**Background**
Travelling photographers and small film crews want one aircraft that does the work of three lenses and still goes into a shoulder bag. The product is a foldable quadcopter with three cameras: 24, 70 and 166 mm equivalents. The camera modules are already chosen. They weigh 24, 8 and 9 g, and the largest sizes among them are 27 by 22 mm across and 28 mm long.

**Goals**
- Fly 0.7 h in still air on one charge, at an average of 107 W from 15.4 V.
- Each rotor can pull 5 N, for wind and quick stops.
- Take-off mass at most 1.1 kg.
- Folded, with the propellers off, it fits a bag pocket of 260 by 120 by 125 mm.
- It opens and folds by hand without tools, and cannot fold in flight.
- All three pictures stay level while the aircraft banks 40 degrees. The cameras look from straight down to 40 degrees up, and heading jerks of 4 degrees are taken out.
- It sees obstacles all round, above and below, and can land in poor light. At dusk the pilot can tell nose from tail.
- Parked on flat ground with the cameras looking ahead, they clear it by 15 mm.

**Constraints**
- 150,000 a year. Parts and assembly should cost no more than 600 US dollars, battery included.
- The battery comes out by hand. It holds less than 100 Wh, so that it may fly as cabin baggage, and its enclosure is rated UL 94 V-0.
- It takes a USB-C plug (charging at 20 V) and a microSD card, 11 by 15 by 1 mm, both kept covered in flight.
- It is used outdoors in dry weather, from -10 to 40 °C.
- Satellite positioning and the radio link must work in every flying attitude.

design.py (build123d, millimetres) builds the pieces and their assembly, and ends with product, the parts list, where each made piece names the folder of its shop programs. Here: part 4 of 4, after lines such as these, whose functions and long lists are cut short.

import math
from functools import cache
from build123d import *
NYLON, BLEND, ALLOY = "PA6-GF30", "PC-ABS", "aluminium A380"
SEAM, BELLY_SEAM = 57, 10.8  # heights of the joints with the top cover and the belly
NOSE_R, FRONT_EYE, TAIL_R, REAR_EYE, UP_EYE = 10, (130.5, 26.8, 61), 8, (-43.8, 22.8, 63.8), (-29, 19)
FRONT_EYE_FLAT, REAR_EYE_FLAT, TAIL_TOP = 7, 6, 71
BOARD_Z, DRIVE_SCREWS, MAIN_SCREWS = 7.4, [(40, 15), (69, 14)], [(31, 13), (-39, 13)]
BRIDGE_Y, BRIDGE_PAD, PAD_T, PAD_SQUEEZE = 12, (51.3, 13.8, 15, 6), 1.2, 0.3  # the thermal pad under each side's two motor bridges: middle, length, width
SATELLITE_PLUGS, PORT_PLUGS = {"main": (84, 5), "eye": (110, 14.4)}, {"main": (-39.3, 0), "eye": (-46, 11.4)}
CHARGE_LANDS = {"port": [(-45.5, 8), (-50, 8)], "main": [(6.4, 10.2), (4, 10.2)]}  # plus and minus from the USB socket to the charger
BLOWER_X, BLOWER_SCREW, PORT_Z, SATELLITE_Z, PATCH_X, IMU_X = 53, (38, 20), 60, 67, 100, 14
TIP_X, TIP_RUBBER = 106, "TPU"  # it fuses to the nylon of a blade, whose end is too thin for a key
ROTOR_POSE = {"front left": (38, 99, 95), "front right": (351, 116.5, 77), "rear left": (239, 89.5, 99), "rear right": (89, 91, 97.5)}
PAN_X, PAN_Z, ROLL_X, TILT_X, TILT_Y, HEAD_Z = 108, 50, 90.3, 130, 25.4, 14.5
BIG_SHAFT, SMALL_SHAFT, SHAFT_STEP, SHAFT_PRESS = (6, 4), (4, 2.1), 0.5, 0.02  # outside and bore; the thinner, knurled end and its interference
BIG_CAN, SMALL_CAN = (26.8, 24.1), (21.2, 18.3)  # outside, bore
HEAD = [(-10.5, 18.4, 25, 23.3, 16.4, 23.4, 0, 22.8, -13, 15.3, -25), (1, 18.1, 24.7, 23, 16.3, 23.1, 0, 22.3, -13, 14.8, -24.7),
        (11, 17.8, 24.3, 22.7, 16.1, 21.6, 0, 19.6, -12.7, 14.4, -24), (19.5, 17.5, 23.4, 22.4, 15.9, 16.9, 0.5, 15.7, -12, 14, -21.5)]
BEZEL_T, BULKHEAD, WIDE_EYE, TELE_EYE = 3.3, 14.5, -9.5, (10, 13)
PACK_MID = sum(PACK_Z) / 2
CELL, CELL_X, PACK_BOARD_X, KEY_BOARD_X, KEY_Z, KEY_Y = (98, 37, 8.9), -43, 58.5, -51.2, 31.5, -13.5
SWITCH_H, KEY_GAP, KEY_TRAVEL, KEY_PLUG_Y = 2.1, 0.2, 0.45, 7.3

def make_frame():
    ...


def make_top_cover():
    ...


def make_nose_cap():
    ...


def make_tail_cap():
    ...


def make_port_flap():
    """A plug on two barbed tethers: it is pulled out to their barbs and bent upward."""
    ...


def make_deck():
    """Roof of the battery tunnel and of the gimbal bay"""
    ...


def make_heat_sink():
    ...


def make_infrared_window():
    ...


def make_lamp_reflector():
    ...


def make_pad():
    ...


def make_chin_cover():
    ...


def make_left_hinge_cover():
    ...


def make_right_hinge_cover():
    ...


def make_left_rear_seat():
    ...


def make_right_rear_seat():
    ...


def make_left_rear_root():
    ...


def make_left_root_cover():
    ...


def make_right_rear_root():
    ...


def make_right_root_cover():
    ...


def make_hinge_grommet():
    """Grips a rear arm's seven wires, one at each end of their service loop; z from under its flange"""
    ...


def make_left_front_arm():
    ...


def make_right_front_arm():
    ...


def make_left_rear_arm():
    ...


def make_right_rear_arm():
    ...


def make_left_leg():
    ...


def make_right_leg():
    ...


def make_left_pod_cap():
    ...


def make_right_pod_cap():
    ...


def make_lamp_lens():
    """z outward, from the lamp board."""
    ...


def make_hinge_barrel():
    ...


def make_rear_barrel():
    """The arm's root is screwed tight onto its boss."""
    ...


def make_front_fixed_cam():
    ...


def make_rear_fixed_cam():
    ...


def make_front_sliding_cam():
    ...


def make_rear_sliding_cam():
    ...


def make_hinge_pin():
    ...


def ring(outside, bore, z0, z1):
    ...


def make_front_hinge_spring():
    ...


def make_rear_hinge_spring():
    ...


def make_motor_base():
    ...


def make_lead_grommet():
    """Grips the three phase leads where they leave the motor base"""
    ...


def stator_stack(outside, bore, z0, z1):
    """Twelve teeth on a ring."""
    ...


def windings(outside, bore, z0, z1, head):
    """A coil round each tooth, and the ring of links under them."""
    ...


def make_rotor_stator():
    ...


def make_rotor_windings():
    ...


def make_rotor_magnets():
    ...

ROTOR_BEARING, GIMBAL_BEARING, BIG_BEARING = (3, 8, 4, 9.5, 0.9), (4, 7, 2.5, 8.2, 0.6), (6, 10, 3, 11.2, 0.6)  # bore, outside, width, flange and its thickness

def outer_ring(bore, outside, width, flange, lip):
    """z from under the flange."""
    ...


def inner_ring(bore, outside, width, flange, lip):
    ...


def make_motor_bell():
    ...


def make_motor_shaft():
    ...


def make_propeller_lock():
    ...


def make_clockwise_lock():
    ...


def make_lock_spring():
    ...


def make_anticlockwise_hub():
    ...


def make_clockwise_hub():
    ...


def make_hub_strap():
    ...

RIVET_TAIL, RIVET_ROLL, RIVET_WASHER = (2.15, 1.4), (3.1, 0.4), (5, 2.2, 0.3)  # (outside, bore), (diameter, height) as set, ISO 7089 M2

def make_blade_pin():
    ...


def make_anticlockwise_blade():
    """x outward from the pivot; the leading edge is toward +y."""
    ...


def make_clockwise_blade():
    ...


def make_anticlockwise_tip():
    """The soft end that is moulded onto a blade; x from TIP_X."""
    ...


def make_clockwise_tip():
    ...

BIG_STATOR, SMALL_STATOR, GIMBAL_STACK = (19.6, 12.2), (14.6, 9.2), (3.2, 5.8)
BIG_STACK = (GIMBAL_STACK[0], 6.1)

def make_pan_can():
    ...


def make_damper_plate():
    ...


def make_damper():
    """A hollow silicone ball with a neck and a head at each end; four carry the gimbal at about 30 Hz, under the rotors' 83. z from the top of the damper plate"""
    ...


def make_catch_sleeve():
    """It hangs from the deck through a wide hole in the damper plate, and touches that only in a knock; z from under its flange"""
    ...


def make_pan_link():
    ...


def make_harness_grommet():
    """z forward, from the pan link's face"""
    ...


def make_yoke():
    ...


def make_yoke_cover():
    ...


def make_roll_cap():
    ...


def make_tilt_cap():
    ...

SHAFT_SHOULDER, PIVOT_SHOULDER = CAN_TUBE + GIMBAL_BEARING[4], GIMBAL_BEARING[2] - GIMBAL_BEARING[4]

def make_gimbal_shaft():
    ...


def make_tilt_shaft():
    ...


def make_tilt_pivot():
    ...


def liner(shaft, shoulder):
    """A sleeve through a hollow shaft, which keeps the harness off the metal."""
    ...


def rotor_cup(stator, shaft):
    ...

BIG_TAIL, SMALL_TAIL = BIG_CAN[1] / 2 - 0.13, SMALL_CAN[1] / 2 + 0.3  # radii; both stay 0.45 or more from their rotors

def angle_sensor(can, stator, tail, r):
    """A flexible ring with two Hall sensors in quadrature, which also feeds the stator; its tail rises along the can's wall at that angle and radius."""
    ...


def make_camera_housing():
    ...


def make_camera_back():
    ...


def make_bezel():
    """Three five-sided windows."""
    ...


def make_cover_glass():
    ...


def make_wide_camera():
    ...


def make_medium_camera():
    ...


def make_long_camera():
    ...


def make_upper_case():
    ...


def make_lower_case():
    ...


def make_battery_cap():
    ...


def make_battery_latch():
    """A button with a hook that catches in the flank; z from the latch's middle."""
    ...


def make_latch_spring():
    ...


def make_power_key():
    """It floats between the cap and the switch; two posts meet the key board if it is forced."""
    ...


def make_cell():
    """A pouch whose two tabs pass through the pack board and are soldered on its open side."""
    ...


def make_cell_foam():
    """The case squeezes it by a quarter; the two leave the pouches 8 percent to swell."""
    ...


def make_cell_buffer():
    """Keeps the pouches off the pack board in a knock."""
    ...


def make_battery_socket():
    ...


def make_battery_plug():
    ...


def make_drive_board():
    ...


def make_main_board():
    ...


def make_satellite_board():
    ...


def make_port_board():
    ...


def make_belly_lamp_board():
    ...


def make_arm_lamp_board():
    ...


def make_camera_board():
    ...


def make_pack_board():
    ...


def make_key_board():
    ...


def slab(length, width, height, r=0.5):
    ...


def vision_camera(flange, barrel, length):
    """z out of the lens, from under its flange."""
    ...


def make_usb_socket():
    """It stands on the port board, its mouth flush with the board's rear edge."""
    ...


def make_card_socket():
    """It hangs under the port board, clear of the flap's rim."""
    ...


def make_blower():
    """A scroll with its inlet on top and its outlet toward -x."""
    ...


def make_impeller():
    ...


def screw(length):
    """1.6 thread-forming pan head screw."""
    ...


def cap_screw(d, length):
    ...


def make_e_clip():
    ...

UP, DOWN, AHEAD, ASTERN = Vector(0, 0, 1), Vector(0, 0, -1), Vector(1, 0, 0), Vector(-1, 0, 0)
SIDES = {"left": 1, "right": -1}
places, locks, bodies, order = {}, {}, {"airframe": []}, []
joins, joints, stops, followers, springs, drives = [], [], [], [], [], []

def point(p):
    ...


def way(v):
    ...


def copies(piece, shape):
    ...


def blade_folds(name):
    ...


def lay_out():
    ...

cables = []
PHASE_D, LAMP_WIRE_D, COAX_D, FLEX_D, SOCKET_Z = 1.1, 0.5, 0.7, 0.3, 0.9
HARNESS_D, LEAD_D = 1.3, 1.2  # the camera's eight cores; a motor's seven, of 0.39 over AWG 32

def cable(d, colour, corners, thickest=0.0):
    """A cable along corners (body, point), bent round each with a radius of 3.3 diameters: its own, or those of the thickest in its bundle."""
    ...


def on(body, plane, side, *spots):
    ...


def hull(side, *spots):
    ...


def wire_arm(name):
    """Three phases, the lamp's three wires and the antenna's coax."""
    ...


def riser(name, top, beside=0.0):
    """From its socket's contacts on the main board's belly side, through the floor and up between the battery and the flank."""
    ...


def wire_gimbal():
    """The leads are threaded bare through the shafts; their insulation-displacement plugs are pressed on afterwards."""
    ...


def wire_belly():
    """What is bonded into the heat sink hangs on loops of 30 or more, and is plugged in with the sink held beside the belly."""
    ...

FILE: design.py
def wiring():
    for name in ROTOR_POSE:
        wire_arm(name)
    wire_gimbal()
    wire_belly()
    satellite, port = SATELLITE_Z + 1 + SOCKET_Z, PORT_Z + 0.8 + SOCKET_Z
    cable(LEAD_D, "black", riser("inertial unit", 68.4) + hull(1, (11, 1, 68.4), (11, 1, SEAM + 7)))
    for beside, colour, z, x in ((-0.4, "red", 60.4, 56), (0.4, "black", 58.8, 50)):
        cable(LAMP_WIRE_D, colour, riser("blower", z, beside) + hull(1, (30, 25, z), (x - 6, 24, z), (x, 17.5, z)))
    x, y = SATELLITE_PLUGS["main"]
    for beside, colour in ((-0.6, "red"), (0.6, "black")):  # five cores each
        cable(PHASE_D, colour, riser("satellite", 62 - beside, beside) + hull(1, (62, 24, 62.5 - beside), (73, 18, satellite - beside), (x - 8, y + beside, satellite), (x - 1.4, y + beside, satellite)))
    cable(FLEX_D, "orange", riser("port", 58.3) + hull(1, (-12, 20, 58.3), (-24.5, 17, 58.3), (-24.5, 0, port), (PORT_PLUGS["main"][0] + 1.4, 0, port)))
    for k, (colour, (x, y), (u, v)) in enumerate(zip(("red", "black"), CHARGE_LANDS["main"], CHARGE_LANDS["port"])):
        z = 64.6 - 1.2 * k
        cable(PHASE_D, colour, hull(1, (x, y, BOARD_Z + 1), (x, y + 3, 9.6), (x, 23, 9.6), (x, 23, 61.5 - 1.2 * k), (-12, 21, z - 1), (-22, 13.4, z), (-34, 13.4, z), (u + 4.5, v + 1.2 * k, z), (u, v, PORT_Z + 1.3)))
    for side in SIDES.values():  # vision cameras
        x, y = SATELLITE_PLUGS["eye"]
        cable(FLEX_D, "orange", hull(side, (131.6, 27.9, 66), (124, 27, 66.8), (x, 24.5, satellite), (x, y + 1.4, satellite)))
        x, y = PORT_PLUGS["eye"]
        cable(FLEX_D, "orange", hull(side, (-43.2, 22.2, 63.8), (-41, 19.5, 63.8), (x, 16, port), (x, y + 1.4, port)))
        cable(FLEX_D, "orange", hull(side, (*UP_EYE, TAIL_TOP - 6.2), (*UP_EYE, PORT_Z - SOCKET_Z), (x, 17, PORT_Z - SOCKET_Z), (x, y + 1.4, PORT_Z - SOCKET_Z)))
    for z, colour in ((PACK_MID - 0.45, "red"), (PACK_MID + 0.45, "black")):  # key board, four cores each
        x = PACK_BOARD_X - SOCKET_Z
        cable(0.8, colour, on("battery", Plane.XY, 1, (KEY_BOARD_X + 2.5, 15.5, z - 2), (-45, 19.1, z), (x, 19.1, z), (x, KEY_PLUG_Y + 1.4, z)))
    return cables


GREY, DARK, BLACK, SATIN = "#4c4e51 plastic", "#303135 plastic", "#18191b plastic", "#1d1e21 paint"


def made(name, material, finish, **words):
    return {"folder": name.lower().replace(" ", "_"), "material": material, "finish": finish, **words}


def bought(name, material=None, finish=None, grams=None):
    return {"bought": name, **({"material": material, "finish": finish, "grams": grams} if material else {})}


if __name__ == "__main__":
    lay_out()
    assembly = Compound(children=[
        *copies("Frame", make_frame()),  # Frame
        *copies("Top cover", make_top_cover()),  # Top cover
        *copies("Nose cap", make_nose_cap()),  # Nose cap
        *copies("Tail cap", make_tail_cap()),  # Tail cap
        *copies("Port flap", make_port_flap()),  # Port flap
        *copies("Deck", make_deck()),  # Deck
        *copies("Chin cover", make_chin_cover()),  # Chin cover
        *copies("Heat sink", make_heat_sink()),  # Heat sink
        *copies("Infrared window", make_infrared_window()),  # Infrared window
        *copies("Lamp reflector", make_lamp_reflector()),  # Lamp reflector
        *copies("Pad", make_pad()),  # Pad
        *copies("Left hinge cover", make_left_hinge_cover()),  # Left hinge cover
        *copies("Left front arm", make_left_front_arm()),  # Left front arm
        *copies("Left leg", make_left_leg()),  # Left leg
        *copies("Left rear seat", make_left_rear_seat()),  # Left rear seat
        *copies("Left rear root", make_left_rear_root()),  # Left rear root
        *copies("Left root cover", make_left_root_cover()),  # Left root cover
        *copies("Left rear arm", make_left_rear_arm()),  # Left rear arm
        *copies("Left pod cap", make_left_pod_cap()),  # Left pod cap
        *copies("Right hinge cover", make_right_hinge_cover()),  # Right hinge cover
        *copies("Right front arm", make_right_front_arm()),  # Right front arm
        *copies("Right leg", make_right_leg()),  # Right leg
        *copies("Right rear seat", make_right_rear_seat()),  # Right rear seat
        *copies("Right rear root", make_right_rear_root()),  # Right rear root
        *copies("Right root cover", make_right_root_cover()),  # Right root cover
        *copies("Right rear arm", make_right_rear_arm()),  # Right rear arm
        *copies("Right pod cap", make_right_pod_cap()),  # Right pod cap
        *copies("Lamp lens", make_lamp_lens()),  # Lamp lens
        *copies("Hinge barrel", make_hinge_barrel()),  # Hinge barrel
        *copies("Rear barrel", make_rear_barrel()),  # Rear barrel
        *copies("Hinge pin", make_hinge_pin()),  # Hinge pin
        *copies("Front fixed cam", make_front_fixed_cam()),  # Front fixed cam
        *copies("Front sliding cam", make_front_sliding_cam()),  # Front sliding cam
        *copies("Front hinge spring", make_front_hinge_spring()),  # Front hinge spring
        *copies("Rear fixed cam", make_rear_fixed_cam()),  # Rear fixed cam
        *copies("Rear sliding cam", make_rear_sliding_cam()),  # Rear sliding cam
        *copies("Rear hinge spring", make_rear_hinge_spring()),  # Rear hinge spring
        *copies("Motor base", make_motor_base()),  # Motor base
        *copies("Hinge grommet", make_hinge_grommet()),  # Hinge grommet
        *copies("Lead grommet", make_lead_grommet()),  # Lead grommet
        *copies("Motor bell", make_motor_bell()),  # Motor bell
        *copies("Motor shaft", make_motor_shaft()),  # Motor shaft
        *copies("Propeller lock", make_propeller_lock()),  # Propeller lock
        *copies("Clockwise lock", make_clockwise_lock()),  # Clockwise lock
        *copies("Lock spring", make_lock_spring()),  # Lock spring
        *copies("Hub strap", make_hub_strap()),  # Hub strap
        *copies("Blade pin", make_blade_pin()),  # Blade pin
        *copies("Anticlockwise hub", make_anticlockwise_hub()),  # Anticlockwise hub
        *copies("Anticlockwise blade", make_anticlockwise_blade()),  # Anticlockwise blade
        *copies("Anticlockwise tip", make_anticlockwise_tip()),  # Anticlockwise tip
        *copies("Clockwise hub", make_clockwise_hub()),  # Clockwise hub
        *copies("Clockwise blade", make_clockwise_blade()),  # Clockwise blade
        *copies("Clockwise tip", make_clockwise_tip()),  # Clockwise tip
        *copies("Damper plate", make_damper_plate()),  # Damper plate
        *copies("Damper", make_damper()),  # Damper
        *copies("Catch sleeve", make_catch_sleeve()),  # Catch sleeve
        *copies("Pan can", make_pan_can()),  # Pan can
        *copies("Pan link", make_pan_link()),  # Pan link
        *copies("Harness grommet", make_harness_grommet()),  # Harness grommet
        *copies("Yoke", make_yoke()),  # Yoke
        *copies("Yoke cover", make_yoke_cover()),  # Yoke cover
        *copies("Roll cap", make_roll_cap()),  # Roll cap
        *copies("Tilt cap", make_tilt_cap()),  # Tilt cap
        *copies("Gimbal shaft", make_gimbal_shaft()),  # Gimbal shaft
        *copies("Tilt shaft", make_tilt_shaft()),  # Tilt shaft
        *copies("Tilt pivot", make_tilt_pivot()),  # Tilt pivot
        *copies("Camera housing", make_camera_housing()),  # Camera housing
        *copies("Camera back", make_camera_back()),  # Camera back
        *copies("Bezel", make_bezel()),  # Bezel
        *copies("Upper case", make_upper_case()),  # Upper case
        *copies("Lower case", make_lower_case()),  # Lower case
        *copies("Battery cap", make_battery_cap()),  # Battery cap
        *copies("Battery latch", make_battery_latch()),  # Battery latch
        *copies("Latch spring", make_latch_spring()),  # Latch spring
        *copies("Power key", make_power_key()),  # Power key
        *copies("Cell foam", make_cell_foam()),  # Cell foam
        *copies("Cell buffer", make_cell_buffer()),  # Cell buffer
        *copies("Drive board", make_drive_board()),  # Drive board
        *copies("Main board", make_main_board()),  # Main board
        *copies("Satellite board", make_satellite_board()),  # Satellite board
        *copies("Port board", make_port_board()),  # Port board
        *copies("Belly lamp board", make_belly_lamp_board()),  # Belly lamp board
        *copies("Arm lamp board", make_arm_lamp_board()),  # Arm lamp board
        *copies("Camera board", make_camera_board()),  # Camera board
        *copies("Pack board", make_pack_board()),  # Pack board
        *copies("Key board", make_key_board()),  # Key board
        *copies("Rotor stator", make_rotor_stator()),  # Rotor stator
        *copies("Rotor windings", make_rotor_windings()),  # Rotor windings
        *copies("Rotor magnets", make_rotor_magnets()),  # Rotor magnets
        *copies("Rotor bearing outer", outer_ring(*ROTOR_BEARING)),  # Rotor bearing outer
        *copies("Rotor bearing inner", inner_ring(*ROTOR_BEARING)),  # Rotor bearing inner
        *copies("Gimbal bearing outer", outer_ring(*GIMBAL_BEARING)),  # Gimbal bearing outer
        *copies("Gimbal bearing inner", inner_ring(*GIMBAL_BEARING)),  # Gimbal bearing inner
        *copies("Large bearing outer", outer_ring(*BIG_BEARING)),  # Large bearing outer
        *copies("Large bearing inner", inner_ring(*BIG_BEARING)),  # Large bearing inner
        *copies("Large stator", stator_stack(*BIG_STATOR, *BIG_STACK)),  # Large stator
        *copies("Large windings", windings(*BIG_STATOR, *BIG_STACK, 0.9)),  # Large windings
        *copies("Large rotor", rotor_cup(BIG_STATOR, BIG_SHAFT)),  # Large rotor
        *copies("Large angle sensor", angle_sensor(BIG_CAN, BIG_STATOR, 0, BIG_TAIL)),  # Large angle sensor
        *copies("Small stator", stator_stack(*SMALL_STATOR, *GIMBAL_STACK)),  # Small stator
        *copies("Small windings", windings(*SMALL_STATOR, *GIMBAL_STACK, 0.9)),  # Small windings
        *copies("Small rotor", rotor_cup(SMALL_STATOR, SMALL_SHAFT)),  # Small rotor
        *copies("Small angle sensor", angle_sensor(SMALL_CAN, SMALL_STATOR, 180, SMALL_TAIL)),  # Small angle sensor
        *copies("Motor shim", ring(4.6, 3.05, 0, 0.5)),  # Motor shim
        *copies("Friction washer", ring(6, 3.2, 0, 0.8)),  # Friction washer
        *copies("Rivet washer", ring(*RIVET_WASHER[:2], 0, RIVET_WASHER[2])),  # Rivet washer
        *copies("Long liner", liner(BIG_SHAFT, SHAFT_SHOULDER)),  # Long liner
        *copies("Short liner", liner(SMALL_SHAFT, PIVOT_SHOULDER)),  # Short liner
        *copies("Hinge clip", make_e_clip()),  # Hinge clip
        *copies("Wide camera", make_wide_camera()),  # Wide camera
        *copies("Medium camera", make_medium_camera()),  # Medium camera
        *copies("Long camera", make_long_camera()),  # Long camera
        *copies("Cover glass", make_cover_glass()),  # Cover glass

        *copies("Fisheye camera", vision_camera(13.4, 9.5, 7)),  # Fisheye camera
        *copies("Upward camera", vision_camera(10.5, 8, 5)),  # Upward camera
        *copies("Downward camera", vision_camera(14, 10.1, 4.5)),  # Downward camera
        *copies("Infrared sensor", slab(9, 20, 3)),  # Infrared sensor
        *copies("Inertial unit", slab(16, 16, 5, 1.5)),  # Inertial unit
        *copies("Sensor foam", slab(16, 16, 2, 1.5)),  # Sensor foam
        *copies("Patch antenna", slab(25, 25, 4, 2)),  # Patch antenna
        *copies("Antenna", slab(26, 4, 1)),  # Antenna
        *copies("Processor", slab(14, 14, 1.4)),  # Processor
        *copies("Thermal pad", slab(12, 12, PAD_T)),  # Thermal pad
        *copies("Bridge pad", slab(*BRIDGE_PAD[2:], PAD_T)),  # Bridge pad
        *copies("Blower", make_blower()),  # Blower
        *copies("Blower impeller", make_impeller()),  # Blower impeller
        *copies("Cell", make_cell()),  # Cell
        *copies("Battery socket", make_battery_socket()),  # Battery socket
        *copies("Battery plug", make_battery_plug()),  # Battery plug
        *copies("USB socket", make_usb_socket()),  # USB socket
        *copies("Card socket", make_card_socket()),  # Card socket
        *copies("Short screw", screw(4)),  # Short screw
        *copies("Screw", screw(5)),  # Screw
        *copies("Long screw", screw(6)),  # Long screw
        *copies("Motor screw", cap_screw(2, 5)),  # Motor screw
        *copies("Lock screw", cap_screw(1.6, 3)),  # Lock screw
        *copies("Machine screw", cap_screw(1.6, 4)),  # Machine screw
        *copies("Catch screw", screw(12)),  # Catch screw
    ])
    rotors = [f"{name} rotor" for name in ROTOR_POSE]
    spread = {f"{name} blade {number}": -fold for name in ROTOR_POSE for number, fold in enumerate(blade_folds(name), 1)}
    product = {
        "name": "Folding triple-camera quadcopter",
        "yearly": 150000,
        "pieces": {
            "Frame": made("Frame", NYLON, GREY),
            "Top cover": made("Top cover", BLEND, GREY),
            "Nose cap": made("Nose cap", BLEND, GREY),
            "Tail cap": made("Tail cap", BLEND, DARK),
            "Port flap": made("Port flap", "TPE", DARK),
            "Deck": made("Deck", NYLON, BLACK),
            "Chin cover": made("Chin cover", BLEND, GREY),
            "Heat sink": made("Heat sink", ALLOY, "#4e5052 paint"),
            "Infrared window": made("Infrared window", "PC", "#10122e plastic"),
            "Lamp reflector": made("Lamp reflector", "ABS", BLACK, inside="chrome"),
            "Pad": made("Pad", "silicone", "#48494c rubber"),
            "Left hinge cover": made("Left hinge cover", BLEND, GREY),
            "Left front arm": made("Left front arm", NYLON, GREY),
            "Left leg": made("Left leg", NYLON, GREY),
            "Left rear seat": made("Left rear seat", NYLON, GREY),
            "Left rear root": made("Left rear root", NYLON, GREY),
            "Left root cover": made("Left root cover", NYLON, GREY),
            "Left rear arm": made("Left rear arm", NYLON, GREY),
            "Left pod cap": made("Left pod cap", NYLON, GREY),
            "Right hinge cover": made("Right hinge cover", BLEND, GREY),
            "Right front arm": made("Right front arm", NYLON, GREY),
            "Right leg": made("Right leg", NYLON, GREY),
            "Right rear seat": made("Right rear seat", NYLON, GREY),
            "Right rear root": made("Right rear root", NYLON, GREY),
            "Right root cover": made("Right root cover", NYLON, GREY),
            "Right rear arm": made("Right rear arm", NYLON, GREY),
            "Right pod cap": made("Right pod cap", NYLON, GREY),
            "Lamp lens": made("Lamp lens", "PC", "clear"),
            "Hinge barrel": made("Hinge barrel", "stainless steel 304", "steel"),
            "Rear barrel": made("Rear barrel", "stainless steel 420", "steel"),
            "Hinge pin": made("Hinge pin", "stainless steel 420", "steel"),
            "Front fixed cam": made("Front fixed cam", "stainless steel 420", "steel"),
            "Front sliding cam": made("Front sliding cam", "stainless steel 420", "steel"),
            "Front hinge spring": made("Front hinge spring", "spring steel", "steel"),
            "Rear fixed cam": made("Rear fixed cam", "stainless steel 420", "steel"),
            "Rear sliding cam": made("Rear sliding cam", "stainless steel 420", "steel"),
            "Rear hinge spring": made("Rear hinge spring", "spring steel", "steel"),
            "Motor base": made("Motor base", ALLOY, SATIN),
            "Hinge grommet": made("Hinge grommet", "silicone", "black rubber"),
            "Lead grommet": made("Lead grommet", "silicone", "black rubber"),
            "Motor bell": made("Motor bell", "aluminium 6061-T6", "#16171a paint"),
            "Motor shaft": made("Motor shaft", "stainless steel 420", "steel"),
            "Propeller lock": made("Propeller lock", NYLON, BLACK),
            "Clockwise lock": made("Clockwise lock", NYLON, BLACK),
            "Lock spring": made("Lock spring", "stainless steel 304", "steel"),
            "Hub strap": made("Hub strap", NYLON, BLACK),
            "Blade pin": made("Blade pin", "stainless steel 304", "steel", set=True),
            "Anticlockwise hub": made("Anticlockwise hub", NYLON, BLACK),
            "Anticlockwise blade": made("Anticlockwise blade", NYLON, BLACK),
            "Anticlockwise tip": made("Anticlockwise tip", TIP_RUBBER, "#e2601f plastic"),
            "Clockwise hub": made("Clockwise hub", NYLON, BLACK),
            "Clockwise blade": made("Clockwise blade", NYLON, BLACK),
            "Clockwise tip": made("Clockwise tip", TIP_RUBBER, "#e2601f plastic"),
            "Damper plate": made("Damper plate", "aluminium 5052-H32", SATIN),
            "Damper": made("Damper", "silicone", "#35363a rubber"),
            "Catch sleeve": made("Catch sleeve", NYLON, BLACK),
            "Pan can": made("Pan can", ALLOY, SATIN),
            "Pan link": made("Pan link", ALLOY, SATIN),
            "Harness grommet": made("Harness grommet", "silicone", "black rubber"),
            "Yoke": made("Yoke", ALLOY, SATIN),
            "Yoke cover": made("Yoke cover", BLEND, BLACK),
            "Roll cap": made("Roll cap", BLEND, BLACK),
            "Tilt cap": made("Tilt cap", BLEND, BLACK),
            "Gimbal shaft": made("Gimbal shaft", "stainless steel 303", "steel"),
            "Tilt shaft": made("Tilt shaft", "stainless steel 303", "steel"),
            "Tilt pivot": made("Tilt pivot", "stainless steel 303", "steel"),
            "Camera housing": made("Camera housing", ALLOY, SATIN),
            "Camera back": made("Camera back", ALLOY, SATIN),
            "Bezel": made("Bezel", BLEND, "#55575b plastic"),
            "Upper case": made("Upper case", "PC V0", DARK),
            "Lower case": made("Lower case", "PC V0", DARK),
            "Battery cap": made("Battery cap", "PC V0", DARK),
            "Battery latch": made("Battery latch", "PA6 V0", DARK),
            "Latch spring": made("Latch spring", "stainless steel 304", "steel"),
            "Power key": made("Power key", "PA6 V0", DARK),
            "Cell foam": made("Cell foam", "foam", "black foam"),
            "Cell buffer": made("Cell buffer", "foam", "black foam"),
            "Drive board": made("Drive board", "FR4", "#15171a plastic"),
            "Main board": made("Main board", "FR4", "#15171a plastic"),
            "Satellite board": made("Satellite board", "FR4", "#15171a plastic"),
            "Port board": made("Port board", "FR4", "#15171a plastic"),
            "Belly lamp board": made("Belly lamp board", "FR4", "#15171a plastic"),
            "Arm lamp board": made("Arm lamp board", "FR4", "#15171a plastic"),
            "Camera board": made("Camera board", "FR4", "#15171a plastic"),
            "Pack board": made("Pack board", "FR4", "#15171a plastic"),
            "Key board": made("Key board", "FR4", "#15171a plastic"),
            "Rotor stator": bought("frameless outrunner motor 2008, 12 slots, 14 poles, 900 KV, 15.4 V, 8 A", "laminated silicon steel", "steel", 7),
            "Rotor windings": bought("frameless outrunner motor 2008, 12 slots, 14 poles, 900 KV, 15.4 V, 8 A", "copper", "copper", 6),
            "Rotor magnets": bought("frameless outrunner motor 2008, 12 slots, 14 poles, 900 KV, 15.4 V, 8 A", "steel ring with neodymium magnets", "nickel", 5),
            "Rotor bearing outer": bought("flanged ball bearing F693ZZ 3 x 8 x 4", "bearing steel", "steel", 0.7),
            "Rotor bearing inner": bought("flanged ball bearing F693ZZ 3 x 8 x 4", "bearing steel", "steel", 0.2),
            "Gimbal bearing outer": bought("flanged ball bearing MF74ZZ 4 x 7 x 2.5", "bearing steel", "steel", 0.3),
            "Gimbal bearing inner": bought("flanged ball bearing MF74ZZ 4 x 7 x 2.5", "bearing steel", "steel", 0.1),
            "Large bearing outer": bought("flanged ball bearing MF106ZZ 6 x 10 x 3", "bearing steel", "steel", 0.55),
            "Large bearing inner": bought("flanged ball bearing MF106ZZ 6 x 10 x 3", "bearing steel", "steel", 0.2),
            "Large stator": bought("frameless gimbal motor 2003, 12 slots, 14 poles, 12 V, 24 ohm, 0.025 N m", "laminated silicon steel", "steel", 2.1),
            "Large windings": bought("frameless gimbal motor 2003, 12 slots, 14 poles, 12 V, 24 ohm, 0.025 N m", "copper", "copper", 2.5),
            "Large rotor": bought("frameless gimbal motor 2003, 12 slots, 14 poles, 12 V, 24 ohm, 0.025 N m", "steel cup with neodymium magnets", "nickel", 5),
            "Large angle sensor": bought("two-channel linear Hall angle sensor ring, large, 3.3 V", "glass-epoxy board", "green", 0.3),
            "Small stator": bought("frameless gimbal motor 1503, 12 slots, 14 poles, 12 V, 24 ohm, 0.012 N m", "laminated silicon steel", "steel", 1.2),
            "Small windings": bought("frameless gimbal motor 1503, 12 slots, 14 poles, 12 V, 24 ohm, 0.012 N m", "copper", "copper", 1.2),
            "Small rotor": bought("frameless gimbal motor 1503, 12 slots, 14 poles, 12 V, 24 ohm, 0.012 N m", "steel cup with neodymium magnets", "nickel", 3.3),
            "Small angle sensor": bought("two-channel linear Hall angle sensor ring, small, 3.3 V", "glass-epoxy board", "green", 0.3),
            "Motor shim": bought("shim ring 3 x 4.6 x 0.5", "steel", "steel", 0.04),
            "Friction washer": bought("felt washer 3.2 x 6 x 0.8", "felt", "black felt", 0.01),
            "Rivet washer": bought("ISO7089 M2"),
            "Long liner": bought("nylon sleeve 3.6 x 3.95, 12.5 long", "PA6", "white plastic", 0.03),
            "Short liner": bought("nylon sleeve 1.7 x 2.05, 7.5 long", "PA6", "white plastic", 0.02),
            "Hinge clip": bought("DIN6799 1.9"),
            "Wide camera": bought("camera module 4/3, 20 MP, 24 mm f/2.8, 84 deg, 3.3 V", "glass, aluminium and plastic", "#101c1a plastic", 24),
            "Medium camera": bought("camera module 1/1.3 inch, 48 MP, 70 mm f/2.8, 35 deg, 3.3 V", "glass and plastic", "#101c1a plastic", 8),
            "Long camera": bought("camera module 1/2 inch, 12 MP, 166 mm f/3.4, 15 deg, 3.3 V", "glass and plastic", "#101c1a plastic", 9),
            "Cover glass": bought("coated cover glass 0.6, cut to outline", "glass", "clear", 2),
            "Fisheye camera": bought("fisheye vision camera module 10, 3.3 V", "glass and plastic", "#0c0d10 plastic", 1.6),
            "Upward camera": bought("upward vision camera module 8, 3.3 V", "glass and plastic", "#0c0d10 plastic", 0.8),
            "Downward camera": bought("downward vision camera module 10, 3.3 V", "glass and plastic", "#0c0d10 plastic", 1.2),
            "Infrared sensor": bought("infrared time-of-flight height sensor module, 3.3 V", "plastic and glass-epoxy board", "black plastic", 1),
            "Inertial unit": bought("six-axis inertial unit with barometer and heater, 5 V", "aluminium and glass-epoxy board", "aluminium", 4),
            "Sensor foam": bought("damping foam pad 16 x 16 x 2, self-adhesive", "foam", "black foam", 0.1),
            "Patch antenna": bought("ceramic GNSS patch antenna 25 x 25 x 4", "ceramic", "#d9c9a3 plastic", 9),
            "Antenna": bought("printed dipole antenna 2.4 and 5.8 GHz", "glass-epoxy board", "green", 0.3),
            "Processor": bought("image and flight processor, ball grid 14 x 14, 5 W", "epoxy and silicon", "black plastic", 0.7),
            "Thermal pad": bought("thermal pad 12 x 12 x 1.2, 6 W/mK", "silicone", "#8795a8 rubber", 0.4),
            "Bridge pad": bought("thermal pad 15 x 6 x 1.2, 6 W/mK", "silicone", "#8795a8 rubber", 0.3),
            "Blower": bought("centrifugal fan with brushless motor 37 x 35 x 9, 5 V 1 W", "plastic", "black plastic", 7),
            "Blower impeller": bought("centrifugal fan with brushless motor 37 x 35 x 9, 5 V 1 W", "plastic", "black plastic", 3),
            "Cell": bought("lithium polymer pouch cell 3.85 V, 5 Ah, 8.9 x 37 x 98, with tabs", "lithium polymer in foil", "aluminium", 72),
            "Battery socket": bought("battery blade socket, 6 ways, 40 A, UL 94 V-0", "nylon and plated copper", "black plastic", 2),
            "Battery plug": bought("battery blade plug, 6 ways, 40 A", "nylon and plated copper", "black plastic", 3.5),
            "USB socket": bought("USB-C socket, 24 pins, surface mount, 20 V 3 A", "stainless steel and nylon", "steel", 0.5),
            "Card socket": bought("microSD card socket, push-push, surface mount", "stainless steel and nylon", "steel", 0.6),
            "Short screw": {"bought": "TAPPING 1.6x4", "finish": "steel"},
            "Screw": {"bought": "TAPPING 1.6x5", "finish": "blackened steel"},
            "Long screw": {"bought": "TAPPING 1.6x6", "finish": "blackened steel"},
            "Motor screw": {"bought": "ISO4762 M2x5", "finish": "steel"},
            "Lock screw": {"bought": "ISO4762 M1.6x3", "finish": "steel"},
            "Machine screw": {"bought": "ISO4762 M1.6x4", "finish": "blackened steel"},
            "Catch screw": {"bought": "TAPPING 1.6x12", "finish": "steel"},
        },
        "bodies": bodies, "joins": joins, "joints": joints, "stops": stops, "followers": followers, "springs": springs, "drives": drives, "order": order,
        # Electrics
        # Pack, 15.4 V (17.6 V full), 5 Ah: cells > pack board (40 A fuse, cell monitor, thermistor, shunt in minus, cut-off transistors in plus) > blade socket and plug > drive board, 30 A peak.
        #   The power key boots the monitor from the lowest cell, over the key board's lead.
        # Drive board: four three-phase bridges, each 8 A peak, three 1.1 wires to a rotor motor. The motors have no encoder or brake: the controller finds each rotor from two phase currents.
        #   It also feeds the belly lamps (a pair) and the red and green arm lamps (three wires each, front and rear switched apart).
        # Main board, fed by two 1.1 wires at 2.5 A:
        #   pack voltage through a 2 A fuse for three gimbal bridges, 0.5 A peak each, with a seven-core lead to each motor's sensor ring (phases, sine and cosine);
        #   5 V 2 A for blower (a pair) and inertial unit (a lead with its own SPI), 0.4 A together;
        #   3.3 V 3 A for processor, radio (a coax to each antenna), satellite board (two leads), port board (a 24-way flex) and camera board (the harness through the three hollow shafts).
        # Pictures: the three cameras > a serialiser on the camera board > one pair in the harness > processor > card, USB and radio. Each vision camera has a pair of its own:
        #   the front ones through the satellite board, the rear and upward ones through the port board, the downward ones straight into the main board, like the height sensor.
        # Charging: USB-C, 20 V 3 A > two 1.1 wires > buck-boost charger on the main board > pack. A TVS array behind the socket guards its data and configuration lines.
        # Stop: there is no stop button on the aircraft. The power key on the pack, or a fault, opens the cut-off transistors and with them all drives.
        #   Two buttons on the pilot's remote, held together for a second, switch off the four rotor bridges.
        "cables": wiring(),
        "balances": True,
        "tools": [{"on": "Bezel-1", "at": point((TILT_X + HEAD[-1][0] + BEZEL_T, 0, HEAD_Z)), "payload_kg": 0}],
        "show": [{"move": {**spread, **dict.fromkeys(rotors, 180)}, "seconds": 1},
                 {"move": {**dict.fromkeys(rotors, 1260), "tilt": -90, "blower": 720}, "seconds": 1.5, "steady": True},
                 {"move": {**dict.fromkeys(rotors, 2340), "tilt": 30, "roll": 25}, "seconds": 1.5, "steady": True},
                 {"move": {**dict.fromkeys(rotors, 3420), "tilt": 0, "roll": 0, "pan": -20}, "seconds": 1.5, "steady": True},
                 {"move": {**dict.fromkeys(rotors, 3960), "pan": 5}, "seconds": 1}],
        "spec": {"grams": 958, "volts": 15.4, "watts": 107, "run_hours": 0.7, "hot": {"Inertial unit-1": 65},
                 "loads": [{"on": f"Motor base-{number}", "newtons": 5, "way": way(UP)} for number in (1, 2)]},  # a rotor's full thrust
    }
